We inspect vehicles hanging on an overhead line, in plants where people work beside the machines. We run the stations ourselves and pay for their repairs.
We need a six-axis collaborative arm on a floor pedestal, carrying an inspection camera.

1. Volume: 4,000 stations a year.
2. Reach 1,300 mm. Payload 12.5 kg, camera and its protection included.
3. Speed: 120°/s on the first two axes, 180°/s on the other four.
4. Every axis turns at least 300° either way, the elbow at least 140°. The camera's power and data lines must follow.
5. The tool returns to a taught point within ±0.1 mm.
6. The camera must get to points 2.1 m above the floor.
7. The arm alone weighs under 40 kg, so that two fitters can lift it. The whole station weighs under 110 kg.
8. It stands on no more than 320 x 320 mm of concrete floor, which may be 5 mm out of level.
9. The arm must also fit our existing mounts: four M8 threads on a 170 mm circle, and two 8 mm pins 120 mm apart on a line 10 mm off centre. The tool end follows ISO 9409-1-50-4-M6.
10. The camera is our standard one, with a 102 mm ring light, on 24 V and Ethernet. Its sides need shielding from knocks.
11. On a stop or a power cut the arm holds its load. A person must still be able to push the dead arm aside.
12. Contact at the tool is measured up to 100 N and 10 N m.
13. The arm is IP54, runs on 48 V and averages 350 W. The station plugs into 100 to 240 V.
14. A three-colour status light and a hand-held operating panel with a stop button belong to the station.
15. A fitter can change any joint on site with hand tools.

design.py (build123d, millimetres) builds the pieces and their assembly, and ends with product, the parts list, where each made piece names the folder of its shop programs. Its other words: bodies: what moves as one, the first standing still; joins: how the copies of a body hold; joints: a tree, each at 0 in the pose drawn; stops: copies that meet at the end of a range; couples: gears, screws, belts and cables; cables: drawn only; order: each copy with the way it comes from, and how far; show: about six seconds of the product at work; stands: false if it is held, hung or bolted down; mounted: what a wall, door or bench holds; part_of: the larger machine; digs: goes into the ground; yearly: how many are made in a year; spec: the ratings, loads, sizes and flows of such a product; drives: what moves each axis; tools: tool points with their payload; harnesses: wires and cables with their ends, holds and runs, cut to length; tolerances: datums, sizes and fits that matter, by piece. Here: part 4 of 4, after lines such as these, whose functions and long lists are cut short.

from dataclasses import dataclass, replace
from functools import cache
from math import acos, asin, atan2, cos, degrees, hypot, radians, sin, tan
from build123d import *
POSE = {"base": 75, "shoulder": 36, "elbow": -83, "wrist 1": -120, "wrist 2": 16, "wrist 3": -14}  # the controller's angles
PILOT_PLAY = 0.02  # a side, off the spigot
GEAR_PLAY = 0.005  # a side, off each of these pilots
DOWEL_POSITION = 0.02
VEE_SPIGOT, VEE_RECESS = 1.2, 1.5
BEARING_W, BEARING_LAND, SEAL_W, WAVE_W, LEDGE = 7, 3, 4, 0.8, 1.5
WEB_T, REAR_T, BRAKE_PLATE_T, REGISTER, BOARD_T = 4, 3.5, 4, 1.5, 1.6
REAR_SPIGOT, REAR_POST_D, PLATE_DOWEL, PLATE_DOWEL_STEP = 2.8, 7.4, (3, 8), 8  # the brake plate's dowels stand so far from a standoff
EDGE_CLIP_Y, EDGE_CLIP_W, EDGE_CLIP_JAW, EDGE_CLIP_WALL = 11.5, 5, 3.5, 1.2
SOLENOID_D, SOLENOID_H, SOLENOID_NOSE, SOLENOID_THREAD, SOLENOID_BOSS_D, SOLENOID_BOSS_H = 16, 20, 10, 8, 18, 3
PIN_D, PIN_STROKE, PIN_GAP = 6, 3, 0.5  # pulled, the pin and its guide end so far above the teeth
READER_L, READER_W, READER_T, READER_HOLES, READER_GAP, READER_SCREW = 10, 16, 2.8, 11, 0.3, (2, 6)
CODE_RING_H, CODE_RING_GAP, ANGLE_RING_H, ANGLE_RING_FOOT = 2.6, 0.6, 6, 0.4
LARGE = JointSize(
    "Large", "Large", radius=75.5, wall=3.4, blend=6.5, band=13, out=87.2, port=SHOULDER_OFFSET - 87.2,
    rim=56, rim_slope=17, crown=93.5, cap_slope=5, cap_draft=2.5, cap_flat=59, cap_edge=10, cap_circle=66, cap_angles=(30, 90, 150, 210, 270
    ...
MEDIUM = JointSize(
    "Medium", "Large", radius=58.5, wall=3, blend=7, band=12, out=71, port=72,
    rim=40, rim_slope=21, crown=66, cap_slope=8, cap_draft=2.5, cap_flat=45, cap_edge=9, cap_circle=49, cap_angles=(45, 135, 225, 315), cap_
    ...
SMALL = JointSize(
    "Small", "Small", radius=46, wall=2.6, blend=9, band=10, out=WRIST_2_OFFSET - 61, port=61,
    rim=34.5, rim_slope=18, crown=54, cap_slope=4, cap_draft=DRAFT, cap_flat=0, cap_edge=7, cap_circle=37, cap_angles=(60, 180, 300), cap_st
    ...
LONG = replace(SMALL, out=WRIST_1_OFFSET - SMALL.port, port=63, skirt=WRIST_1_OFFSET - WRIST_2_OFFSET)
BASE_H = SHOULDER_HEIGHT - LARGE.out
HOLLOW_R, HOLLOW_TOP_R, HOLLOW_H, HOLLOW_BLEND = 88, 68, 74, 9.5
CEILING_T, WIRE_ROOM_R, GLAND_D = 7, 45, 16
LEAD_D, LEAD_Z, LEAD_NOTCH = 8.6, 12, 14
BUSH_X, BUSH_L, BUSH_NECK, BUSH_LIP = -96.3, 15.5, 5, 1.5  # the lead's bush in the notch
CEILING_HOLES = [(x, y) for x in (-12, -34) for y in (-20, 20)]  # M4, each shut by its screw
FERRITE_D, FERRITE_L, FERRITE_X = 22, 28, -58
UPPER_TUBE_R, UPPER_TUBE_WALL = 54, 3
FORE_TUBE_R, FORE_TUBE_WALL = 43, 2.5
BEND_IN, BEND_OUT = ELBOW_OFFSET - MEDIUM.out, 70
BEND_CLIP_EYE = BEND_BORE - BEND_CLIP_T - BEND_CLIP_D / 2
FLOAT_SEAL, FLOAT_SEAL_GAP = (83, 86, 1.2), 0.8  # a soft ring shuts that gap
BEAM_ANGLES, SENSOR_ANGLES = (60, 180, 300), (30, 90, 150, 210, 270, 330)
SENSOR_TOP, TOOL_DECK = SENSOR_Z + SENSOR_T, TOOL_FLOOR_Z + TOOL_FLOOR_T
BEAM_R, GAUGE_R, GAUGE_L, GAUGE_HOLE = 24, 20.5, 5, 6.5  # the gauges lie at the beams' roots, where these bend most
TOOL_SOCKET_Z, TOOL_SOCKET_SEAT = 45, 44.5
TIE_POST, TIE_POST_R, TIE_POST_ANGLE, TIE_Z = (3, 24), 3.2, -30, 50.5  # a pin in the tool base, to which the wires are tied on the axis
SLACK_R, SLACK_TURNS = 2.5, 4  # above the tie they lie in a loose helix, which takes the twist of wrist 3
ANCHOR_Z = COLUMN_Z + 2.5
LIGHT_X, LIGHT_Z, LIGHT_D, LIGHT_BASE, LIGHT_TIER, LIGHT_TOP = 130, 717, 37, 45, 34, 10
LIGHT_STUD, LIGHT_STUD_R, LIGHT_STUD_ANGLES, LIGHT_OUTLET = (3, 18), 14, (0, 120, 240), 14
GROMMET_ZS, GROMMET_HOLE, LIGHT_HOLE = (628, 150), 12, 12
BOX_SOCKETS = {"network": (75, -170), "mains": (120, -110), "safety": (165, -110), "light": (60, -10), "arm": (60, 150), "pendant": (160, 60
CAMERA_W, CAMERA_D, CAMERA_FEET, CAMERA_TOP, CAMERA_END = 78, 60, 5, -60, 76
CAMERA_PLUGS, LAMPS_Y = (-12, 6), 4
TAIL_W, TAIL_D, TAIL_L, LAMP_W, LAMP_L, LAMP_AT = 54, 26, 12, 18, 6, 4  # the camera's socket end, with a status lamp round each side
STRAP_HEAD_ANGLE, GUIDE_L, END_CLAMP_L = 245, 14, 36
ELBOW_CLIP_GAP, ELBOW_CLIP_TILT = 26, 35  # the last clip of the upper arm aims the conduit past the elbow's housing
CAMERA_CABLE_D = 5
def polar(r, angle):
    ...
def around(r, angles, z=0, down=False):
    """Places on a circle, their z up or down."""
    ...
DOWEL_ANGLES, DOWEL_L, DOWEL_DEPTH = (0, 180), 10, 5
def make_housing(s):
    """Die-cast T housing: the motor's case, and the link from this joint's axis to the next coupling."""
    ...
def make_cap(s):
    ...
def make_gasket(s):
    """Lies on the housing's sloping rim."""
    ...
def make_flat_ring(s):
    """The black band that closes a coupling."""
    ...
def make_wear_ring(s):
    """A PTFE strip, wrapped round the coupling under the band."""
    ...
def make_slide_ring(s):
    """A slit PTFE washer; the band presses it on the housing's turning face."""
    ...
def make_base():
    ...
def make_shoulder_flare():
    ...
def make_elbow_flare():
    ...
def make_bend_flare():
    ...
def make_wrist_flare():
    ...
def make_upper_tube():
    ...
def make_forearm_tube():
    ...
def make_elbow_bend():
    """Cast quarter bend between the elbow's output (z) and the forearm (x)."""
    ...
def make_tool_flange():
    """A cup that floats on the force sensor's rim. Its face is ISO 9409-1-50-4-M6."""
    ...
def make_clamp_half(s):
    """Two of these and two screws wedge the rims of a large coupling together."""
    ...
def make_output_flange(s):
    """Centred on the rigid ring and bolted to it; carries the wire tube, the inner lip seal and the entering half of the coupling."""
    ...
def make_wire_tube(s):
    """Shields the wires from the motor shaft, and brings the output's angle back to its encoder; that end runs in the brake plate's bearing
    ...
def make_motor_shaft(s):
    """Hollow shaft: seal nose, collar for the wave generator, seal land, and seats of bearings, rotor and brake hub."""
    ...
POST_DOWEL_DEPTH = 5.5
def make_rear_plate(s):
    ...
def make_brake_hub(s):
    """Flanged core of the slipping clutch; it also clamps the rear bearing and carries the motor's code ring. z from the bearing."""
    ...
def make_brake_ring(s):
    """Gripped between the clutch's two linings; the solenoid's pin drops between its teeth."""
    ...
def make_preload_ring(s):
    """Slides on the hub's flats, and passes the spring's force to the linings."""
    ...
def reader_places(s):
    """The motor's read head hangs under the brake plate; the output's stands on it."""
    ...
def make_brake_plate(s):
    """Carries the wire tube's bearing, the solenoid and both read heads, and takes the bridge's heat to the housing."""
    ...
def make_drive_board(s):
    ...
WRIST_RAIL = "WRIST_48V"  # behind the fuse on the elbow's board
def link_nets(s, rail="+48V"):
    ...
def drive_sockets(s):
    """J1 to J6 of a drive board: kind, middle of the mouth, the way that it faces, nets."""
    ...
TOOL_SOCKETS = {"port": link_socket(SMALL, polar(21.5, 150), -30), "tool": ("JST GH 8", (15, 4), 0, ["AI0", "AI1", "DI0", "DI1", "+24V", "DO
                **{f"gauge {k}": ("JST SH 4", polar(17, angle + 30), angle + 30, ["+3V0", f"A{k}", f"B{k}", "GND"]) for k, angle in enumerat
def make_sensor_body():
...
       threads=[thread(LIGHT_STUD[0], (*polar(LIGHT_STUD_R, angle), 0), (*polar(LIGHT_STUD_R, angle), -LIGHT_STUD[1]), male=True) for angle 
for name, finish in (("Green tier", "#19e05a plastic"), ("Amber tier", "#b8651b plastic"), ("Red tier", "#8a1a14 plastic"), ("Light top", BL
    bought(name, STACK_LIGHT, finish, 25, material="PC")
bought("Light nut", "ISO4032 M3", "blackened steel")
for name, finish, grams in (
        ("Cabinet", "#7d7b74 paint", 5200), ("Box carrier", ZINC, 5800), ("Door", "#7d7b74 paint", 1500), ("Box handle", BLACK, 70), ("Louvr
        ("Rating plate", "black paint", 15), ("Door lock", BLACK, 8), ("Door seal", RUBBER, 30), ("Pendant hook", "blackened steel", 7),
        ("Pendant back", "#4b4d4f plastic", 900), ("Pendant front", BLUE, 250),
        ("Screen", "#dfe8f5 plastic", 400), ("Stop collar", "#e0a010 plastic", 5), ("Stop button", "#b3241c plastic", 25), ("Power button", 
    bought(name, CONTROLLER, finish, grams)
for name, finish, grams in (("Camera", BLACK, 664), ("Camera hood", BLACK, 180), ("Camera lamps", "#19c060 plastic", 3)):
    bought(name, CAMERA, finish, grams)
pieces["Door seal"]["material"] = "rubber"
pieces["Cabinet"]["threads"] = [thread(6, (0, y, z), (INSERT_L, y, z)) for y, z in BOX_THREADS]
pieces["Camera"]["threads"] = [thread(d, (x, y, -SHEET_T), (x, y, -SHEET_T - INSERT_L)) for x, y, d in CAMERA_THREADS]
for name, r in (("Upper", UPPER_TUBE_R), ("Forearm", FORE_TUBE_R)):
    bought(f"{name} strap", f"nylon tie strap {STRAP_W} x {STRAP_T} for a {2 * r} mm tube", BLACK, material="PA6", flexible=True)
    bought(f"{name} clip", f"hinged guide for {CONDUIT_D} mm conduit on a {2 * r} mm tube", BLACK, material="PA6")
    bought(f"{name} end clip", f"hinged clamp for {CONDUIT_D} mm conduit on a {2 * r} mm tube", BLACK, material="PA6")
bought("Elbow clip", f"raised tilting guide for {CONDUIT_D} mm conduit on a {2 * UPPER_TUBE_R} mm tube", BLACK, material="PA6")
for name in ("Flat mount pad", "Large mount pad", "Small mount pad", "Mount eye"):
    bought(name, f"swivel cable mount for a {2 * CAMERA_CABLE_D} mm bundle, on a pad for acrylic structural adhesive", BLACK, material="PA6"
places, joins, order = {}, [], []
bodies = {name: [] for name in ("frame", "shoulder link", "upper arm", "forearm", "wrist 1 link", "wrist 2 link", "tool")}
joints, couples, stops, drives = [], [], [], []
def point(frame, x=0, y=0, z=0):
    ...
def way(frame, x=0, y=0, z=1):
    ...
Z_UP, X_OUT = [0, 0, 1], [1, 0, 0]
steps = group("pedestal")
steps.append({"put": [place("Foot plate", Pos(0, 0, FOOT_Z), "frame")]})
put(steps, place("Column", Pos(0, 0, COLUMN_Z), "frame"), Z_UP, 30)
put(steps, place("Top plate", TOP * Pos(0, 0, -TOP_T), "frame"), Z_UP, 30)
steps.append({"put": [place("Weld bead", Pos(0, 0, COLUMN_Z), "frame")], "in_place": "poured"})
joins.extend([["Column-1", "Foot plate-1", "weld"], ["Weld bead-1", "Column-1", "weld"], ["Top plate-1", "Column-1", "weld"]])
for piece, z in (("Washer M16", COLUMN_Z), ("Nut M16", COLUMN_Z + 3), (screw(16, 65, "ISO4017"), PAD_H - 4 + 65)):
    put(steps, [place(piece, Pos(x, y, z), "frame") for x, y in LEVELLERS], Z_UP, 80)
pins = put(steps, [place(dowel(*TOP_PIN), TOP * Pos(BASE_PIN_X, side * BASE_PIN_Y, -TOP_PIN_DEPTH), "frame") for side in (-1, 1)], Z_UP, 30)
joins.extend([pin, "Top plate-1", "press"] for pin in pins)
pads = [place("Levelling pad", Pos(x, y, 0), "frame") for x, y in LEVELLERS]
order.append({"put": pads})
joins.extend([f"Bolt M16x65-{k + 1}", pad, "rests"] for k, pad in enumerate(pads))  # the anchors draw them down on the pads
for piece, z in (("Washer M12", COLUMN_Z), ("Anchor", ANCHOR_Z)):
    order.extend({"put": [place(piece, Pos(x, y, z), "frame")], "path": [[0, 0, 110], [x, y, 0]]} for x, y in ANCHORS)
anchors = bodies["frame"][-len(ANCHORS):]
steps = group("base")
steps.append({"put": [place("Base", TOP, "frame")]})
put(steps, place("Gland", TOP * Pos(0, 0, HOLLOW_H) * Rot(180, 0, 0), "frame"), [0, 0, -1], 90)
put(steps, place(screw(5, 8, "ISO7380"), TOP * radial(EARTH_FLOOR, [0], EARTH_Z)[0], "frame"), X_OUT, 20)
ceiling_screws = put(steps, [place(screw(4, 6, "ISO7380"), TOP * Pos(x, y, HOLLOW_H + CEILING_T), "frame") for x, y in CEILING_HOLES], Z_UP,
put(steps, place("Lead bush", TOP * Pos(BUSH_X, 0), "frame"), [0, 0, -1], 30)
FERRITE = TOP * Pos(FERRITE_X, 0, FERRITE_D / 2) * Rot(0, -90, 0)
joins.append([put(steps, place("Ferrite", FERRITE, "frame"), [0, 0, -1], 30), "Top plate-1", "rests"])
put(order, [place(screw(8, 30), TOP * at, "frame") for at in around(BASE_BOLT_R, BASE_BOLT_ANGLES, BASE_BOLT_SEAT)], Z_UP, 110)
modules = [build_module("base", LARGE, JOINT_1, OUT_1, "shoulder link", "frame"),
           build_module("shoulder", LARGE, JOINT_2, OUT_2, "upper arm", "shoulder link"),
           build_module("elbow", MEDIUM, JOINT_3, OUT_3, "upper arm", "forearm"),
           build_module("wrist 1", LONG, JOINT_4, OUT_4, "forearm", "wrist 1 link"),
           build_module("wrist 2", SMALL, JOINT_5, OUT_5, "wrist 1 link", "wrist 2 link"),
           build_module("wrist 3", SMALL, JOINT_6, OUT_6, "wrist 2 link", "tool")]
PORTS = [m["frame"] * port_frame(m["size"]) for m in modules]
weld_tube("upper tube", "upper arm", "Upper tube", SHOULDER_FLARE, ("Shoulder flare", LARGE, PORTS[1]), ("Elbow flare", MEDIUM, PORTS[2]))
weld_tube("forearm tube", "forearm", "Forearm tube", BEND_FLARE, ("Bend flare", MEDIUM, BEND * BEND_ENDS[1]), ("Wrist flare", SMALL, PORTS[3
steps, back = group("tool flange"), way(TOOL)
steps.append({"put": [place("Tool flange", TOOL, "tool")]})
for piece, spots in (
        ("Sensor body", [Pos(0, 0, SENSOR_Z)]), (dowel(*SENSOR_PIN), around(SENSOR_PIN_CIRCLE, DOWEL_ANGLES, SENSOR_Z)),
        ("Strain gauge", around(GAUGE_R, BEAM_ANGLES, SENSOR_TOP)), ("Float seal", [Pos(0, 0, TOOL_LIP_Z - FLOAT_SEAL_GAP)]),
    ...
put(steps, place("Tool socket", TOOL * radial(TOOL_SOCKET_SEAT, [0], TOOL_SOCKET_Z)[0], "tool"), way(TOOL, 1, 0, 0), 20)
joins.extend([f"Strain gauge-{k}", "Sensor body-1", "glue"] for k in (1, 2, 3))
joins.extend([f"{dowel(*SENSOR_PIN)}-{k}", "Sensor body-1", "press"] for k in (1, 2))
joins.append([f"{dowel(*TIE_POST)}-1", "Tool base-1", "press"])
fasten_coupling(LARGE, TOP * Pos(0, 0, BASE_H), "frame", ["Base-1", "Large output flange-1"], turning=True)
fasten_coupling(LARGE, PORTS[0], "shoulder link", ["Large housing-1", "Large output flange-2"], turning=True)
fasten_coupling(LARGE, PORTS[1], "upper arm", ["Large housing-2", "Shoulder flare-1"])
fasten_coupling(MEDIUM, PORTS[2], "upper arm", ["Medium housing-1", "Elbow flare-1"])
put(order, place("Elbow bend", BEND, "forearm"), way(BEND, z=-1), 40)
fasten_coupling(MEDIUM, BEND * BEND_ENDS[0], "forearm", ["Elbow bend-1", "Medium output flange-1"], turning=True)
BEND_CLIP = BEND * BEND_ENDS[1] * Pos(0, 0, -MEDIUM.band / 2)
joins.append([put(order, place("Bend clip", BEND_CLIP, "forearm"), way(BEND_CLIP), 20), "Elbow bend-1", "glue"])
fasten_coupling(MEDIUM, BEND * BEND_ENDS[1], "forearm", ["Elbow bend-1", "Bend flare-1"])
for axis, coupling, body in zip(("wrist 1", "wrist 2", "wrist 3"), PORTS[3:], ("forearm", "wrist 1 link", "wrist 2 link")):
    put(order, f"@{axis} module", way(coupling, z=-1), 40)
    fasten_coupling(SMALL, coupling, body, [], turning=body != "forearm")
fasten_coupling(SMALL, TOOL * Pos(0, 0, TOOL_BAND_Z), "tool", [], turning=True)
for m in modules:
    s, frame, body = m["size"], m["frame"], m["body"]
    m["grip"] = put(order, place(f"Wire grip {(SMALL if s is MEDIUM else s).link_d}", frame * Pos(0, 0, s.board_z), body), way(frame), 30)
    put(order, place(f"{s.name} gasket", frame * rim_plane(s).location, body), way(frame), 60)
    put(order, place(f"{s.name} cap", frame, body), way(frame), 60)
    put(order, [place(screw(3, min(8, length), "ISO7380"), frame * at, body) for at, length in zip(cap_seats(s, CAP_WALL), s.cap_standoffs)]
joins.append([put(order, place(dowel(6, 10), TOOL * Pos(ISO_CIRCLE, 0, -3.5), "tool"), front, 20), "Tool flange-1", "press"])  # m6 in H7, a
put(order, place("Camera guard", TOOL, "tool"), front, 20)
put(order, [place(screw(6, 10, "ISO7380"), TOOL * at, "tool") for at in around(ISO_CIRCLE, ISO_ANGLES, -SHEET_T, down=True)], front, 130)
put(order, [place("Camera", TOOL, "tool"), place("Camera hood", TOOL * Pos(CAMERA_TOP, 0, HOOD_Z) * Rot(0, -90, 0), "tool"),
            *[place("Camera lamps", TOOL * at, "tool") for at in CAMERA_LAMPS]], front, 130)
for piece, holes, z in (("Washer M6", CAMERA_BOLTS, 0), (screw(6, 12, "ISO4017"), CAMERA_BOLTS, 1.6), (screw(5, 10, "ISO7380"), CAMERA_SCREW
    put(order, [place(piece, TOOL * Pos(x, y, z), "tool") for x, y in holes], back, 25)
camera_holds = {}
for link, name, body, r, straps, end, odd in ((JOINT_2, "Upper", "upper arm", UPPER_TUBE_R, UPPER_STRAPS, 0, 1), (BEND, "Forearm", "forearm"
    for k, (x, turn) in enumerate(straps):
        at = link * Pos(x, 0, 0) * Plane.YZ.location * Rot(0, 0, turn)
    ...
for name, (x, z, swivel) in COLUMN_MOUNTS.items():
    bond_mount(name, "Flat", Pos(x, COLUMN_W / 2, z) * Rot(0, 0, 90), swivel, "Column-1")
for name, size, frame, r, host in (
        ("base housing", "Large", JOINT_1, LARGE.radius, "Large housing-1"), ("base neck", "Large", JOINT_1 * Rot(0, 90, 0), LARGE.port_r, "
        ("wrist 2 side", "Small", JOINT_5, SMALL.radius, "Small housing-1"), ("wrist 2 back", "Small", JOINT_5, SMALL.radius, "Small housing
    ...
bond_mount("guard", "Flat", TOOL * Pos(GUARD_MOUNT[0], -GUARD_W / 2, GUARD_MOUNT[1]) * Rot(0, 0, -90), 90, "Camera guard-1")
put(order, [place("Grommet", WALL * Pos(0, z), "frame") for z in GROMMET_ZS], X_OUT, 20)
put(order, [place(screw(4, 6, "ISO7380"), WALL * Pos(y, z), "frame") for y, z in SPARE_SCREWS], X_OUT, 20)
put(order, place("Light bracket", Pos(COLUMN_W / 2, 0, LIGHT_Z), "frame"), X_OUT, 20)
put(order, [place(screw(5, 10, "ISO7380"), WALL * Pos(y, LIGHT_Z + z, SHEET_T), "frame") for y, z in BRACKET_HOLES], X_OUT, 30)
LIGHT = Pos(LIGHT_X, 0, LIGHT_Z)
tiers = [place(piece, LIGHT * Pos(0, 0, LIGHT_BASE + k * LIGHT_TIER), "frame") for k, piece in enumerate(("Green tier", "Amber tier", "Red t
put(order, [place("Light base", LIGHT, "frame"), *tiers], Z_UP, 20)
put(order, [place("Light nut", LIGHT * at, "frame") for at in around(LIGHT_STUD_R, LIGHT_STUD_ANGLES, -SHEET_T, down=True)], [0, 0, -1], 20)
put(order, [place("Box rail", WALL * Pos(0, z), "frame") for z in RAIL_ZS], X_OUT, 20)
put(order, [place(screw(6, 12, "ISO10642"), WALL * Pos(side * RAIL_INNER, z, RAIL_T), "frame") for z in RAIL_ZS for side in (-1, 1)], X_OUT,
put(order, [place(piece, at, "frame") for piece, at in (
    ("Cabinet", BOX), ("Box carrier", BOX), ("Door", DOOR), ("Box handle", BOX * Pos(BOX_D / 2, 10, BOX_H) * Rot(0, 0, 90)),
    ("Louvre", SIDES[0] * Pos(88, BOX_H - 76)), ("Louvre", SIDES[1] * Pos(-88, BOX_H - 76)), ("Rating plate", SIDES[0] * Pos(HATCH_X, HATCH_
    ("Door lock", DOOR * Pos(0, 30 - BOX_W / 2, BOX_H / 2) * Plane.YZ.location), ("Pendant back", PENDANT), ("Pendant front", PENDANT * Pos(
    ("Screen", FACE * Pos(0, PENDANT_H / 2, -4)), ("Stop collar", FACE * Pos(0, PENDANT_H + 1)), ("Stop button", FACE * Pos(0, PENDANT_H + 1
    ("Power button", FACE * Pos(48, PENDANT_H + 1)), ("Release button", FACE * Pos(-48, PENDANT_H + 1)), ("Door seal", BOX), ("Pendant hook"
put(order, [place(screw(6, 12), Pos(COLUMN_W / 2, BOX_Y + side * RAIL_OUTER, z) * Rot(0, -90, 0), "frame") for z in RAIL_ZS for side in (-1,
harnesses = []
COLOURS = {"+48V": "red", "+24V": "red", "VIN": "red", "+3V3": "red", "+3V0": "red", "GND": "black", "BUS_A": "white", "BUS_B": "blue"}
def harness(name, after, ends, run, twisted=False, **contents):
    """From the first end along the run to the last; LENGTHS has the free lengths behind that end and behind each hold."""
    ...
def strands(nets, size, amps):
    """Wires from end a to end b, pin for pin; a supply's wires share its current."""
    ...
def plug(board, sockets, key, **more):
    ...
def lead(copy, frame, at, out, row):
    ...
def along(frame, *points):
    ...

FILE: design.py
def wire_module(m):
    """The leads of motor, read heads and solenoid."""
    s, frame, sockets = m["size"], m["frame"], drive_sockets(m["size"])
    top, side = s.board_z + BOARD_T, s.channel_x + 5

    def unit(key, start, run, size, amps, **more):
        name = f"{m['axis'].capitalize()} {key} lead"
        LENGTHS[name] = [LEAD_LENGTHS[s.name][key]]
        harness(name, m["last"], {"a": start, "b": plug(m["board"], sockets, key, **more)}, run, wires=strands(sockets[key][3], size, amps))

    unit("motor", lead(m["stator"], frame, (s.coil_r + 1, 0, s.rear_z - 3), (0.6, 0, 0.8), (0, 1, 0)),
         along(frame, (side - 1, -7, s.plate_z - 4), (side, -10, top), (side - 6, 8 + s.motor_socket[1] if s.clamped else -16, top + 7)), s.motor_wire, s.motor_amps,
         fitted_in_place=not s.clamped)
    for key, head, at, sign in zip(("speed", "angle"), m["heads"], reader_places(s), (1, -1)):
        spoke, level = frame * Rot(0, 0, sign * s.reader_angle), at.position.Z - 2 * sign
        unit(key, lead(head, frame * at, (READER_L / 2, 0, 1.8), (1, 0, 0), (0, 1, 0)),
             along(spoke, (s.plate_r - 8, 0, level), (s.plate_r - 3, 0, level + 4), (s.plate_r - 3, 0, top)), "AWG30 PTFE", 0.1, keyed="each lead reaches only its own socket")
    unit("brake", lead(m["solenoid"], frame, (s.pin_x, SOLENOID_D / 2, s.solenoid_z + SOLENOID_H - 2), (0, 1, 0), (1, 0, 0)),
         along(frame, (s.pin_x - 6, 14, top + 12)), "AWG28 PTFE", 0.13)


def from_tube(m):
    """From the board through its grip, down the wire tube: end, run and holds."""
    s, frame = m["size"], m["frame"]
    end = plug(m["board"], drive_sockets(s), "tube", keyed="each link reaches only its own socket")
    grip = {"by": m["grip"], "at": point(frame, z=s.board_z + BOARD_T / 2), "along": way(frame), "after": m["grip"]}
    return end, ["grip", *along(frame, (0, 0, s.plate_z), (0, 0, s.web_z), (0, 0, s.tube_z + 2))], {"grip": grip}


def from_port(m):
    """From the board through the clip on the brake plate, out of the side port: end, run and holds."""
    s, frame, name = m["size"], m["frame"], f"{m['axis']} clip"
    end, side, top = plug(m["board"], drive_sockets(s), "port", keyed="each link reaches only its own socket"), s.channel_x + 3, s.board_z + BOARD_T
    return end, [*along(frame, (side - 7, s.socket_y - 5, top + 6), (side, EDGE_CLIP_Y, top - 1)), name,
                 *along(frame, (side + 3, 5, s.rear_z + 4), (s.radius + 2, 0, 1))], {name: m["clip"]}


def link(name, after, size, first, between, second, tube=()):
    """Loose, fine-stranded wires, which take a joint's twist between two holds; they are sleeved from end to end of an arm's tube."""
    (a, out, near), (b, back, far) = first, second
    sleeve = dict(zip(("sleeve", "sleeve end"), tube))
    harness(name, after, {"a": a, "b": b}, [*out, *between, *sleeve, *back[::-1]], twisted=True, holds=near | sleeve | far,
            wires=strands(link_nets(size), *size.link[1:]))


def later(side, after):
    """A link's side that hangs free at first, and is threaded, held and plugged in after that step."""
    end, run, holds = side
    return {**end, "after": after}, run, {name: {"after": after, **hold} for name, hold in holds.items()}


def passing(frame, **more):
    return {"at": point(frame), "along": way(frame), **more}


LEAD_LENGTHS = {"Large": {"motor": 125, "speed": 65, "angle": 60, "brake": 25}, "Medium": {"motor": 92, "speed": 50, "angle": 40, "brake": 24},
                "Small": {"motor": 75, "speed": 37, "angle": 31, "brake": 23}}
LENGTHS = {"Base link": [93, 223, 30], "Upper arm link": [93, 62, 455, 54, 65], "Forearm link": [23, 245, 445, 47, 45], "Wrist 1 link": [15, 170, 45], "Wrist 2 link": [15, 155, 45],
           "Tool link": [15, 121, 18], "Tool socket leads": [23], "Gauge lead 1": [40], "Gauge lead 2": [40], "Gauge lead 3": [40], "Arm cable": [820], "Light cable": [770],
           "Network cable": [435], "Mains cable": [365], "Safety cable": [330]}
base, shoulder, elbow, wrist_1, wrist_2, wrist_3 = modules
for m in modules:
    wire_module(m)
link("Base link", "Large flat ring-2", LARGE, from_port(base), [], from_tube(shoulder))
link("Upper arm link", "Medium flat ring-1", MEDIUM, from_port(shoulder), [], from_port(elbow), (passing(PORTS[1]), passing(PORTS[2])))
# The forearm's link is clipped while the elbow bend is still open; the tube and wrist 1 then go on over its free end
link("Forearm link", "Bend clip-1", SMALL, from_tube(elbow), along(BEND, (15, 0, -5)), later(from_port(wrist_1), "Small flat ring-1"),
     (passing(BEND_CLIP * Pos(BEND_CLIP_EYE, 0), by="Bend clip-1"), passing(PORTS[3])))
for wire in harnesses[-1]["wires"][:SMALL.link[0]]:
    wire[0] = f"{WRIST_RAIL}>+48V"
link("Wrist 1 link", "Small flat ring-2", SMALL, from_tube(wrist_1), [], from_port(wrist_2))
link("Wrist 2 link", "Small flat ring-3", SMALL, from_tube(wrist_2), [], from_port(wrist_3))
# The tool's link is plugged in and tied on the bench; its other plug goes up the wire tube as the tool flange is put on
outlet, _, outlet_holds = from_tube(wrist_3)
helix = [(*polar(SLACK_R, 60 * k), SMALL.deck_z + (SMALL.ring_z - SEAL_W - SMALL.deck_z) * k / (6 * SLACK_TURNS)) for k in range(6 * SLACK_TURNS + 1)]
link("Tool link", "Tool socket-1", SMALL, later((outlet, ["grip"], outlet_holds), "Small flat ring-4"), along(JOINT_6, *helix),
     (plug("Tool board-1", TOOL_SOCKETS, "port", out=way(TOOL, *polar(1, TOOL_SOCKETS["port"][2]), 0)), ["tie"],
      {"tie": passing(TOOL * Pos(0, 0, TIE_Z), tie=f"{dowel(*TIE_POST)}-1")}))

for k, angle in enumerate(BEAM_ANGLES, 1):
    spoke, key = TOOL * Rot(0, 0, angle), f"gauge {k}"
    harness(f"Gauge lead {k}", "Tool socket-1", {"a": lead(f"Strain gauge-{k}", spoke, (GAUGE_R + GAUGE_L / 2 - 0.5, 0, SENSOR_TOP + 0.4), (0, 0, 1), (0, 1, 0)),
            "b": plug("Tool board-1", TOOL_SOCKETS, key, keyed="each lead reaches only its own socket")},
            along(spoke, (BEAM_R, 0, TOOL_DECK + 11), (19.5, 4.5, TOOL_DECK + 17.5)), wires=strands(TOOL_SOCKETS[key][3], "AWG30 PTFE", 0.01))
harness("Tool socket leads", "Tool socket-1", {"a": lead("Tool socket-1", TOOL, (TOOL_SOCKET_SEAT - 6, 0, TOOL_SOCKET_Z), (-1, 0, 0), (0, 1, 0)),
        "b": plug("Tool board-1", TOOL_SOCKETS, "tool", fitted_in_place=True)}, [], wires=strands(TOOL_SOCKETS["tool"][3], "AWG28 PTFE", 0.6))

# The base's lead is fitted on the bench, while gland and ferrite can be reached; its plug goes up the wire tube as the first module is put on.
# Jacket and screen end at the gland. The earth core is screwed to the base, whose bolts earth the pedestal.
Z_DOWN, ARM_CABLE, COUPLER = [0, 0, -1], "7x0.75+2x0.25 screened cable", (-100, 45, 700)  # the two fine cores are a twisted, screened 120 ohm pair
inlet, up_the_tube, inlet_holds = from_tube(base)
cores = [[net, str(pin), str(pin), *((f"{COLOURS[net]} 0.25 mm2", 0.05) if "BUS" in net else (COLOURS[net], LARGE.link[2] / LARGE.link[0]))]
         for pin, net in enumerate(link_nets(LARGE), 1)] + [["PE", "9", "9", "green-yellow"]]
EARTH = TOP * Pos(*CEILING_HOLES[-1], HOLLOW_H + CEILING_T)
harnesses.append({
    "name": "Base lead", "after": "Ferrite-1",
    "ends": {"a": {**inlet, "after": "Large flat ring-1", "fitted_in_place": True}, "b": {"on": "Gland-1", "by": "strip", "at": point(TOP, z=HOLLOW_H + 10), "along": Z_UP},
             "earth": {"on": ceiling_screws[-1], "by": "ring M4", "at": point(EARTH), "out": [0, -1, 0], "row": Z_UP},
             "coupler": {"by": "M23 9", "at": list(COUPLER), "out": Z_UP, "mates": "Arm cable.a"}},
    "holds": {**inlet_holds, "gland": {"by": "Gland-1", "at": point(TOP, z=HOLLOW_H - 12), "along": Z_UP},
              "ferrite": {"by": "Ferrite-1", "at": point(FERRITE), "along": way(FERRITE)}},
    "runs": [{"via": ["a", 30, "grip", 176, *up_the_tube[1:], "b"], "cover": "twisted"},
             ["b", 56, *along(EARTH, (29, -22, 9), (14, -26, 3), (2, -20, 2)), "earth"],
             ["b", 22, "gland", 92, point(TOP, -13, 0, 23), "ferrite", 260, *along(TOP, (BUSH_X, 0, FERRITE_D / 2), (-140, 25, -25), (-120, 45, -100)), "coupler"]],
    "wires": strands(link_nets(LARGE), *LARGE.link[1:]) + [["PE", "b.9", "earth.1", "AWG18 PTFE flex green-yellow"]],
    "cables": [{"kind": ARM_CABLE, "d": LEAD_D, "from": "b", "to": "coupler", "cores": cores}]})


def box_outlet(key, by="lead"):
    return {"on": "Cabinet-1", "by": by, "at": point(BOX, *BOX_SOCKETS[key], -6), "out": Z_DOWN}


def cable(name, kind, d, a, run, b, **more):
    harness(name, None, {"a": a, "b": b}, run, cables=[{"kind": kind, "d": d, "from": "a", "to": "b", **more}])


RAMP_X = 320
cable("Arm cable", ARM_CABLE, LEAD_D, {"by": "M23 9", "at": list(COUPLER), "out": Z_DOWN, "mates": "Base lead.coupler"},
      [[-98, 50, 500], [-85, 90, 300], [-40, 145, 130], [50, 168, 60], [125, 162, 100]], box_outlet("arm", "M23 9"), cores=cores)
for key, kind, d, y in (("network", "grey Cat6", 6, -45), ("mains", "grey 3x1.5 flexible cable", 10, -25), ("safety", "grey 12x0.5 flexible cable", 10, -5)):
    x0, y0, _ = box_outlet(key)["at"]
    cable(f"{key.capitalize()} cable", kind, d, box_outlet(key), [[x0 + 5, y0 + 15, 100], [x0 + 55, y - 20, 18]],
          {"by": "open", "at": [RAMP_X + 40, y, d / 2 + 1], "out": [-1, 0, 0]}, amps=3 if key == "mains" else 0.1)
cable("Light cable", "4x0.25 flexible cable", 4.6, lead("Light base-1", LIGHT, (0, 0, -LIGHT_OUTLET), (0, 0, -1), (1, 0, 0)),
      [[115, 0, GROMMET_ZS[0] + 12], [80, 0, GROMMET_ZS[0]], [62, 0, GROMMET_ZS[0]], [25, 0, 570], [25, 0, 210], [62, 0, GROMMET_ZS[1]], [80, 0, GROMMET_ZS[1]], [115, 0, 150]],
      {**box_outlet("light", "M12 4"), "fitted_in_place": True}, amps=0.1)

COIL_AT, COIL_R, COIL_SWING, COIL_TURNS, CORD_D = (270, 175), 100, 11, 6.5, 7
coil = [point(Pos(*COIL_AT), *polar(COIL_R + COIL_SWING * cos(radians(17 * k)), 30 + 30 * k), CORD_D * (1 + k / 11)) for k in range(round(12 * COIL_TURNS) + 1)]
cord = {"d": CORD_D, "finish": RUBBER, "through": [
    ["frame", point(PENDANT, 100, 0, 20), Z_DOWN], *(["frame", p] for p in ([352, 105, 150], [380, 165, 40], *coil, [215, 88, 85], [236, 73, 150])),
    ["frame", box_outlet("pendant")["at"], Z_UP]]}

# The camera's two cables run in a conduit along both tubes. They cross each joint in a service loop of its own, held on the two links that meet
# there and long enough for the joint's whole range. Those of base and shoulder hang behind the column
CAMERA_CABLES = {"power": ("black 4x0.25 robot cable", "M12 4", 0.5), "data": ("teal 2x2x0.14 robot cable", "M12 4", 0.1)}  # 24 V with trigger; 100 Mbit Ethernet
LOOPS = {"base": [940, [6, 101, 843], [-100, 212, 709], [-240, 270, 684], [-265, 200, 821], [-101, 13, 1060]],
         "shoulder": [955, [-90, 57, 1068], [-206, 127, 828], [-154, 181, 690], [-8, 178, 745], [95, 117, 954]],
         "elbow": [590, [463, 67, 671], [517, 21, 619], [574, -46, 605], [612, -102, 701]],
         "wrist 1": [570, [897, -200, 1076], [930, -156, 1003], [952, -42, 1040], [950, 42, 1130], [928, 13, 1178]],
         "wrist 2": [630, [846, -13, 1202], [822, 132, 1145], [820, 215, 1172], [840, 158, 1236], [862, -19, 1273]],
         "wrist 3": [690, [850, -17, 1270], [810, -32, 1084], [791, 26, 1008], [807, 76, 1090], [849, 41, 1276]]}
harnesses.append({
    "name": "Camera cables",
    "ends": {"box": box_outlet("camera"), **{key: {"on": "Camera-1", "by": by, "at": point(TOOL, CAMERA_END + TAIL_L, y, CAMERA_PLUG_Z), "out": way(TOOL, 1, 0, 0),
                                                   "keyed": "A and D coding"} for (key, (_, by, _)), y in zip(CAMERA_CABLES.items(), CAMERA_PLUGS)}},
    "holds": camera_holds,
    "runs": [["box", 420, [95, 135, 105], [35, 150, 75], [-25, 125, 130], [-50, 92, 230], "column foot", 221, "column middle",
              393, [-54, 88, 740], [-66, 90, 837], [-60, 90, 868], [-40, 88, 874], "column top", *LOOPS["base"], "base housing",
              155, [-90, 16, 1118], [-98, 30, 1150], [-86, 54, 1150], [-78, 60, 1120], "base neck", *LOOPS["shoulder"], "clip 1"],
             {"via": ["clip 1", 164, "clip 2", 203, "clip 3", *LOOPS["elbow"], "clip 4", 132, "clip 5", 166, "clip 6"], "cover": "conduit 18"},
             ["clip 6", *LOOPS["wrist 1"], "wrist 2 side",
              282, [958, -35, 1171], [953, -39, 1149], [935, -22, 1138], [885, -10, 1151], [850, -38, 1157], [837, -76, 1168], [840, -80, 1189], "wrist 2 back",
              *LOOPS["wrist 2"], "wrist 3 neck", 145, [859, -92, 1281], [864, -92, 1302], [870, -71, 1312], "wrist 3 housing",
              *LOOPS["wrist 3"], "tool flange", 150, *along(TOOL, (-25, -65, 18), (-35, -82, 3), (-15, -86, -16)), "guard"],
             ["guard", 230, *along(TOOL, (120, -80, -20), (170, -50, -25)), "power"], ["guard", 260, *along(TOOL, (120, -84, -20), (185, -42, -25)), "data"]],
    "cables": [{"kind": kind, "d": CAMERA_CABLE_D, "from": "box", "to": key, "amps": amps} for key, (kind, _, amps) in CAMERA_CABLES.items()]})


def dowel_tolerances(face, register, holes):
    """Dowel holes held true to the face on which a piece seats and to the register that centres it; each datum is a radius, an angle and a level."""
    return {"general": "ISO 2768-mK", "datums": [point(FLOOR, *polar(r, angle), z) for r, angle, z in (face, register)],
            "features": [{"at": point(at), "position": DOWEL_POSITION} for at in holes]}


tolerances = {}
for name, s in (("Large", LARGE), ("Medium", MEDIUM), ("Small", SMALL), ("Long", LONG)):
    bore, spigot_z, post = s.stator_d / 2, s.rear_z - REAR_SPIGOT / 2, s.cap_angles[0]
    seat = (bore + 1.5, s.post_dowel, s.rear_z)
    tolerances[f"{name} housing"] = dowel_tolerances(seat, (bore, s.post_dowel, spigot_z), around(s.post_circle, s.rear_dowels, s.rear_z - DOWEL_DEPTH / 2))
    tolerances[f"{s.name} rear plate"] = dowel_tolerances(seat, (bore - GEAR_PLAY, s.post_dowel, spigot_z), [
        *around(s.post_circle, s.rear_dowels, s.rear_z + REAR_T / 2), *around(s.cap_circle, s.deck_dowels, s.post_z - POST_DOWEL_DEPTH / 2)])
    tolerances[f"{s.name} brake plate"] = dowel_tolerances((s.plate_r - 1, post, s.post_z), (s.register_r - PILOT_PLAY, post, s.post_z - REGISTER / 2),
                                                           around(s.cap_circle, s.deck_dowels, (s.post_z + s.deck_z) / 2))
for piece, s, z, play in (("Large output flange", LARGE, -LARGE.out, PILOT_PLAY), ("Base", LARGE, BASE_H, 0),
                          ("Medium output flange", MEDIUM, -MEDIUM.out, PILOT_PLAY), ("Elbow bend", MEDIUM, BEND_IN, 0)):
    hole_z = z - VEE_SPIGOT + DOWEL_DEPTH / 2 if play else z - VEE_RECESS - DOWEL_DEPTH / 2
    tolerances[piece] = dowel_tolerances((s.neck_r, 90, z), (s.pilot_r - play, 90, z - VEE_SPIGOT / 2), around(s.dowel_r, DOWEL_ANGLES, hole_z))


def copies(piece, shape):
    return [at * shape for at in places[piece]]


if __name__ == "__main__":
    assembly = Compound(children=[
        *copies("Large housing", make_housing(LARGE)),  # Large housing
        *copies("Large cap", make_cap(LARGE)),  # Large cap
        *copies("Large gasket", make_gasket(LARGE)),  # Large gasket
        *copies("Large flat ring", make_flat_ring(LARGE)),  # Large flat ring
        *copies("Large wear ring", make_wear_ring(LARGE)),  # Large wear ring

        *copies("Large slide ring", make_slide_ring(LARGE)),  # Large slide ring
        *copies("Large output flange", make_output_flange(LARGE)),  # Large output flange
        *copies("Large wire tube", make_wire_tube(LARGE)),  # Large wire tube
        *copies("Large motor shaft", make_motor_shaft(LARGE)),  # Large motor shaft
        *copies("Large rear plate", make_rear_plate(LARGE)),  # Large rear plate
        *copies("Large brake plate", make_brake_plate(LARGE)),  # Large brake plate
        *copies("Large drive board", make_drive_board(LARGE)),  # Large drive board
        *copies("Large clamp half", make_clamp_half(LARGE)),  # Large clamp half
        *copies("Large brake hub", make_brake_hub(LARGE)),  # Large brake hub
        *copies("Large brake ring", make_brake_ring(LARGE)),  # Large brake ring
        *copies("Large preload ring", make_preload_ring(LARGE)),  # Large preload ring
        *copies("Large lining", make_lining(LARGE)),  # Large lining
        *copies("Large retaining ring", make_retaining_ring(LARGE)),  # Large retaining ring
        *copies("Large motor code ring", make_motor_code_ring(LARGE)),  # Large motor code ring
        *copies("Large output code ring", make_output_code_ring(LARGE)),  # Large output code ring
        *copies("Large clutch spring", make_clutch_spring(LARGE)),  # Large clutch spring
        *copies("O-ring 84x1", make_o_ring(LARGE.ring_seal)),  # O-ring 84x1
        *copies("O-ring 115x1", make_o_ring(LARGE.brim_seal)),  # O-ring 115x1
        *copies("Large flexspline", make_flexspline(LARGE)),  # Large flexspline
        *copies("Large rigid ring", make_rigid_ring(LARGE)),  # Large rigid ring
        *copies("Large wave generator", make_wave_generator(LARGE)),  # Large wave generator
        *copies("Large output bearing outer", make_output_bearing_outer(LARGE)),  # Large output bearing outer
        *copies("Large output bearing inner", make_output_bearing_inner(LARGE)),  # Large output bearing inner
        *copies("Large stator", make_stator(LARGE)),  # Large stator
        *copies("Large rotor", make_rotor(LARGE)),  # Large rotor
        *copies("Bearing 6808 inner", make_bearing_inner(40, 52)),  # Bearing 6808 inner
        *copies("Bearing 6808 outer", make_bearing_outer(40, 52)),  # Bearing 6808 outer
        *copies("Bearing 6805 inner", make_bearing_inner(25, 37)),  # Bearing 6805 inner
        *copies("Bearing 6805 outer", make_bearing_outer(25, 37)),  # Bearing 6805 outer
        *copies("Lip seal 45x55", make_lip_seal(45, 55)),  # Lip seal 45x55
        *copies("Lip seal 25x32", make_lip_seal(25, 32)),  # Lip seal 25x32
        *copies("Wave washer 37", make_washer(32, 36.6, WAVE_W)),  # Wave washer 37
        *copies("Medium housing", make_housing(MEDIUM)),  # Medium housing
        *copies("Medium cap", make_cap(MEDIUM)),  # Medium cap
        *copies("Medium gasket", make_gasket(MEDIUM)),  # Medium gasket
        *copies("Medium flat ring", make_flat_ring(MEDIUM)),  # Medium flat ring
        *copies("Medium wear ring", make_wear_ring(MEDIUM)),  # Medium wear ring
        *copies("Medium slide ring", make_slide_ring(MEDIUM)),  # Medium slide ring
        *copies("Medium output flange", make_output_flange(MEDIUM)),  # Medium output flange
        *copies("Medium wire tube", make_wire_tube(MEDIUM)),  # Medium wire tube
        *copies("Medium motor shaft", make_motor_shaft(MEDIUM)),  # Medium motor shaft
        *copies("Medium rear plate", make_rear_plate(MEDIUM)),  # Medium rear plate
        *copies("Medium brake plate", make_brake_plate(MEDIUM)),  # Medium brake plate
        *copies("Medium drive board", make_drive_board(MEDIUM)),  # Medium drive board
        *copies("Medium clamp half", make_clamp_half(MEDIUM)),  # Medium clamp half
        *copies("Medium clutch spring", make_clutch_spring(MEDIUM)),  # Medium clutch spring
        *copies("O-ring 65x1", make_o_ring(MEDIUM.ring_seal)),  # O-ring 65x1
        *copies("O-ring 89x1", make_o_ring(MEDIUM.brim_seal)),  # O-ring 89x1
        *copies("Medium flexspline", make_flexspline(MEDIUM)),  # Medium flexspline
        *copies("Medium rigid ring", make_rigid_ring(MEDIUM)),  # Medium rigid ring
        *copies("Medium wave generator", make_wave_generator(MEDIUM)),  # Medium wave generator
        *copies("Medium output bearing outer", make_output_bearing_outer(MEDIUM)),  # Medium output bearing outer
        *copies("Medium output bearing inner", make_output_bearing_inner(MEDIUM)),  # Medium output bearing inner
        *copies("Medium stator", make_stator(MEDIUM)),  # Medium stator
        *copies("Medium rotor", make_rotor(MEDIUM)),  # Medium rotor
        *copies("Bearing 6806 inner", make_bearing_inner(30, 42)),  # Bearing 6806 inner
        *copies("Bearing 6806 outer", make_bearing_outer(30, 42)),  # Bearing 6806 outer
        *copies("Lip seal 35x45", make_lip_seal(35, 45)),  # Lip seal 35x45
        *copies("Small housing", make_housing(SMALL)),  # Small housing
        *copies("Small cap", make_cap(SMALL)),  # Small cap
        *copies("Small gasket", make_gasket(SMALL)),  # Small gasket
        *copies("Small flat ring", make_flat_ring(SMALL)),  # Small flat ring
        *copies("Small wear ring", make_wear_ring(SMALL)),  # Small wear ring
        *copies("Small slide ring", make_slide_ring(SMALL)),  # Small slide ring
        *copies("Small output flange", make_output_flange(SMALL)),  # Small output flange
        *copies("Small wire tube", make_wire_tube(SMALL)),  # Small wire tube
        *copies("Small motor shaft", make_motor_shaft(SMALL)),  # Small motor shaft
        *copies("Small rear plate", make_rear_plate(SMALL)),  # Small rear plate
        *copies("Small brake plate", make_brake_plate(SMALL)),  # Small brake plate
        *copies("Small drive board", make_drive_board(SMALL)),  # Small drive board
        *copies("Small brake hub", make_brake_hub(SMALL)),  # Small brake hub
        *copies("Small brake ring", make_brake_ring(SMALL)),  # Small brake ring
        *copies("Small preload ring", make_preload_ring(SMALL)),  # Small preload ring
        *copies("Small lining", make_lining(SMALL)),  # Small lining
        *copies("Small retaining ring", make_retaining_ring(SMALL)),  # Small retaining ring
        *copies("Small motor code ring", make_motor_code_ring(SMALL)),  # Small motor code ring
        *copies("Small output code ring", make_output_code_ring(SMALL)),  # Small output code ring
        *copies("Small clutch spring", make_clutch_spring(SMALL)),  # Small clutch spring
        *copies("O-ring 53x1", make_o_ring(SMALL.ring_seal)),  # O-ring 53x1
        *copies("O-ring 71x1", make_o_ring(SMALL.brim_seal)),  # O-ring 71x1
        *copies("Small flexspline", make_flexspline(SMALL)),  # Small flexspline
        *copies("Small rigid ring", make_rigid_ring(SMALL)),  # Small rigid ring
        *copies("Small wave generator", make_wave_generator(SMALL)),  # Small wave generator
        *copies("Small output bearing outer", make_output_bearing_outer(SMALL)),  # Small output bearing outer
        *copies("Small output bearing inner", make_output_bearing_inner(SMALL)),  # Small output bearing inner
        *copies("Small stator", make_stator(SMALL)),  # Small stator
        *copies("Small rotor", make_rotor(SMALL)),  # Small rotor
        *copies("Bearing 6804 inner", make_bearing_inner(20, 32)),  # Bearing 6804 inner
        *copies("Bearing 6804 outer", make_bearing_outer(20, 32)),  # Bearing 6804 outer
        *copies("Lip seal 28x40", make_lip_seal(28, 40)),  # Lip seal 28x40
        *copies("Lip seal 20x26", make_lip_seal(20, 26)),  # Lip seal 20x26
        *copies("Wave washer 32", make_washer(27, 31.6, WAVE_W)),  # Wave washer 32
        *copies("Long housing", make_housing(LONG)),  # Long housing
        *copies("Long output flange", make_output_flange(LONG)),  # Long output flange
        *copies("Elbow bend", make_elbow_bend()),  # Elbow bend
        *copies("Base", make_base()),  # Base
        *copies("Shoulder flare", make_shoulder_flare()),  # Shoulder flare
        *copies("Upper tube", make_upper_tube()),  # Upper tube
        *copies("Elbow flare", make_elbow_flare()),  # Elbow flare
        *copies("Bend flare", make_bend_flare()),  # Bend flare
        *copies("Forearm tube", make_forearm_tube()),  # Forearm tube
        *copies("Wrist flare", make_wrist_flare()),  # Wrist flare
        *copies("Tool flange", make_tool_flange()),  # Tool flange
        *copies("Tool base", make_tool_base()),  # Tool base
        *copies("Sensor body", make_sensor_body()),  # Sensor body
        *copies("Tool board", make_tool_board()),  # Tool board
        *copies("Foot plate", make_foot_plate()),  # Foot plate
        *copies("Column", make_column()),  # Column
        *copies("Top plate", make_top_plate()),  # Top plate
        *copies("Box rail", make_box_rail()),  # Box rail
        *copies("Light bracket", make_light_bracket()),  # Light bracket
        *copies("Camera guard", make_camera_guard()),  # Camera guard
        *copies("Bearing 2418 inner", make_bearing_inner(*LARGE.steady[1:], BRAKE_PLATE_T)),  # Bearing 2418 inner
        *copies("Bearing 2418 outer", make_bearing_outer(*LARGE.steady[1:], BRAKE_PLATE_T)),  # Bearing 2418 outer
        *copies("Bearing 6702 inner", make_bearing_inner(*SMALL.steady[1:], BRAKE_PLATE_T)),  # Bearing 6702 inner
        *copies("Bearing 6702 outer", make_bearing_outer(*SMALL.steady[1:], BRAKE_PLATE_T)),  # Bearing 6702 outer
        *copies("Heat pad", make_heat_pad()),  # Heat pad
        *copies("Wire grip 4", make_wire_grip(LARGE.link_d)),  # Wire grip 4
        *copies("Wire grip 3", make_wire_grip(SMALL.link_d)),  # Wire grip 3
        *copies("Edge clip 4", make_edge_clip(LARGE.link_d)),  # Edge clip 4
        *copies("Edge clip 3", make_edge_clip(SMALL.link_d)),  # Edge clip 3
        *copies("Bend clip", make_bend_clip()),  # Bend clip
        *copies("Solenoid", make_solenoid()),  # Solenoid
        *copies("Brake pin", make_brake_pin()),  # Brake pin
        *copies("Motor read head", make_read_head(CODE_RING_GAP + CODE_RING_H)),  # Motor read head
        *copies("Output read head", make_read_head(ANGLE_RING_FOOT + ANGLE_RING_H)),  # Output read head
        *copies("Strain gauge", make_strain_gauge()),  # Strain gauge
        *copies("Tool socket", make_tool_socket()),  # Tool socket
        *copies("Gland", make_gland()),  # Gland
        *copies("Wrist screw", make_wrist_screw()),  # Wrist screw
        *copies("Float seal", make_washer(*FLOAT_SEAL)),  # Float seal
        *copies("Ferrite", make_ferrite()),  # Ferrite
        *copies("Lead bush", make_lead_bush()),  # Lead bush
        *copies("Grommet", make_grommet()),  # Grommet
        *copies("Levelling pad", make_levelling_pad()),  # Levelling pad
        *copies("Weld bead", make_weld_bead()),  # Weld bead
        *copies("Nut M16", make_nut(16, 24, 14.8)),  # Nut M16
        *copies("Washer M16", make_washer(17, 30, 3)),  # Washer M16
        *copies("Washer M12", make_washer(13, 24, 2.5)),  # Washer M12
        *copies("Washer M6", make_washer(6.4, 12, 1.6)),  # Washer M6
        *copies("Anchor", make_bolt(12, ANCHOR_Z)),  # Anchor
        *copies("Light base", make_light_base()),  # Light base
        *copies("Green tier", make_light_tier(LIGHT_TIER, 0.5)),  # Green tier
        *copies("Amber tier", make_light_tier(LIGHT_TIER, 0.5)),  # Amber tier
        *copies("Red tier", make_light_tier(LIGHT_TIER, 0.5)),  # Red tier
        *copies("Light top", make_light_tier(LIGHT_TOP, 3)),  # Light top
        *copies("Light nut", make_nut(3, 5.5, 2.4)),  # Light nut
        *copies("Cabinet", make_cabinet()),  # Cabinet
        *copies("Box carrier", make_box_carrier()),  # Box carrier
        *copies("Door", make_door()),  # Door
        *copies("Box handle", make_box_handle()),  # Box handle
        *copies("Louvre", make_louvre()),  # Louvre
        *copies("Rating plate", make_rating_plate()),  # Rating plate
        *copies("Door lock", make_door_lock()),  # Door lock
        *copies("Door seal", make_door_seal()),  # Door seal
        *copies("Pendant hook", make_pendant_hook()),  # Pendant hook
        *copies("Pendant back", make_pendant_back()),  # Pendant back
        *copies("Pendant front", make_pendant_front()),  # Pendant front
        *copies("Screen", make_screen()),  # Screen
        *copies("Stop collar", make_stop_collar()),  # Stop collar
        *copies("Stop button", make_stop_button()),  # Stop button
        *copies("Power button", make_power_button()),  # Power button
        *copies("Release button", make_power_button()),  # Release button
        *copies("Camera", make_camera()),  # Camera
        *copies("Camera hood", make_camera_hood()),  # Camera hood
        *copies("Camera lamps", make_camera_lamps()),  # Camera lamps
        *copies("Upper strap", make_strap(UPPER_TUBE_R)),  # Upper strap
        *copies("Upper clip", make_conduit_clip(UPPER_TUBE_R, GUIDE_L)),  # Upper clip
        *copies("Elbow clip", make_conduit_clip(UPPER_TUBE_R, GUIDE_L, ELBOW_CLIP_GAP, ELBOW_CLIP_TILT)),  # Elbow clip
        *copies("Upper end clip", make_conduit_clip(UPPER_TUBE_R, END_CLAMP_L)),  # Upper end clip
        *copies("Forearm strap", make_strap(FORE_TUBE_R)),  # Forearm strap
        *copies("Forearm clip", make_conduit_clip(FORE_TUBE_R, GUIDE_L)),  # Forearm clip
        *copies("Forearm end clip", make_conduit_clip(FORE_TUBE_R, END_CLAMP_L)),  # Forearm end clip
        *copies("Flat mount pad", make_mount_pad()),  # Flat mount pad
        *copies("Large mount pad", make_mount_pad(LARGE.radius)),  # Large mount pad
        *copies("Small mount pad", make_mount_pad(SMALL.radius)),  # Small mount pad
        *copies("Mount eye", make_mount_eye()),  # Mount eye
        *copies("Bolt M16x65", make_bolt(16, 65)),  # Bolt M16x65
        *copies("Dowel 8x16", make_dowel(8, 16)),  # Dowel 8x16
        *copies("Button screw M5x8", make_button_screw(5, 8)),  # Button screw M5x8
        *copies("Button screw M4x6", make_button_screw(4, 6)),  # Button screw M4x6
        *copies("Screw M8x30", make_cap_screw(8, 30)),  # Screw M8x30
        *copies("Screw M3x10", make_cap_screw(3, 10)),  # Screw M3x10
        *copies("Screw M2.5x8", make_cap_screw(2.5, 8)),  # Screw M2.5x8
        *copies("Screw M5x35", make_cap_screw(5, 35)),  # Screw M5x35
        *copies("Screw M4x12", make_cap_screw(4, 12)),  # Screw M4x12
        *copies("Dowel 3x8", make_dowel(*PLATE_DOWEL)),  # Dowel 3x8
        *copies("Dowel 3x24", make_dowel(*TIE_POST)),  # Dowel 3x24
        *copies("Dowel 5x10", make_dowel(5, 10)),  # Dowel 5x10
        *copies("Screw M5x30", make_cap_screw(5, 30)),  # Screw M5x30
        *copies("Standoff 9", make_standoff(9)),  # Standoff 9
        *copies("Standoff 15", make_standoff(15)),  # Standoff 15
        *copies("Standoff 20", make_standoff(20)),  # Standoff 20
        *copies("Screw M4x25", make_cap_screw(4, 25)),  # Screw M4x25
        *copies("Dowel 4x10", make_dowel(4, 10)),  # Dowel 4x10
        *copies("Screw M3x20", make_cap_screw(3, 20)),  # Screw M3x20
        *copies("Standoff 10", make_standoff(10)),  # Standoff 10
        *copies("Screw M2x6", make_cap_screw(2, 6)),  # Screw M2x6
        *copies("Screw M3x16", make_cap_screw(3, 16)),  # Screw M3x16
        *copies("Standoff 8", make_standoff(8)),  # Standoff 8
        *copies("Dowel 4x14", make_dowel(4, 14)),  # Dowel 4x14
        *copies("Button screw M4x16", make_button_screw(4, 16)),  # Button screw M4x16
        *copies("Button screw M4x12", make_button_screw(4, 12)),  # Button screw M4x12
        *copies("Standoff 5", make_standoff(5)),  # Standoff 5
        *copies("Button screw M3x5", make_button_screw(3, 5)),  # Button screw M3x5
        *copies("Screw M5x16", make_cap_screw(5, 16)),  # Screw M5x16
        *copies("Button screw M3x8", make_button_screw(3, 8)),  # Button screw M3x8
        *copies("Dowel 6x10", make_dowel(6, 10)),  # Dowel 6x10
        *copies("Button screw M6x10", make_button_screw(6, 10)),  # Button screw M6x10
        *copies("Bolt M6x12", make_bolt(6, 12)),  # Bolt M6x12
        *copies("Button screw M5x10", make_button_screw(5, 10)),  # Button screw M5x10
        *copies("Screw M4x10", make_cap_screw(4, 10)),  # Screw M4x10
        *copies("Sunk screw M6x12", make_sunk_screw(6, 12)),  # Sunk screw M6x12
        *copies("Screw M6x12", make_cap_screw(6, 12)),  # Screw M6x12
    ])

product = {
    "name": "Six-axis collaborative arm on a pedestal",
    "yearly": 4000,
    "pieces": pieces,
    "bodies": bodies,
    "joins": joins,
    "joints": joints,
    "stops": stops,
    "couples": couples,
    "drives": drives,
    "tools": [{"on": "Tool flange-1", "at": point(TOOL), "payload_kg": 12.5}],  # camera and guard are part of the payload, not on top of it
    "tolerances": tolerances,
    "harnesses": harnesses,
    "cables": [cord],
    "order": order,
    "stands": False,
    "mounted": pads + anchors,
    "digs": anchors,
    "part_of": "inspection station anchored to the plant's floor",
    "show": [
        {"move": {"shoulder": -75, "elbow": 50, "wrist 1": 25}, "seconds": 1.4},
        {"move": {"base": 55, "wrist 2": -50, "wrist 3": 30}, "seconds": 1.1},
        {"move": {"base": -45, "shoulder": -50, "elbow": 70, "wrist 1": -20, "wrist 2": 40, "wrist 3": -30}, "seconds": 1.5},
        {"move": {"base": -10, "shoulder": -105, "elbow": 115, "wrist 1": -35, "wrist 2": 0, "wrist 3": 45}, "seconds": 1.2},
        {"move": {axis: 0 for axis in POSE}, "seconds": 1.6},
        {"move": {f"{axis} brake": PIN_STROKE for axis in POSE}, "seconds": 0.2}],
    "spec": {
        "grams": 93000,  # arm 33.5 kg, control box 13, pendant 1.6; pedestal 43 and camera 2 are estimates
        "volts": 48, "watts": 350, "ip": 54,  # of the arm; the control box takes 100 to 240 V and is IP44
        "mates": [["Tool flange-1", "PCD 50"], ["Base-1", "PCD 170"]]},
}
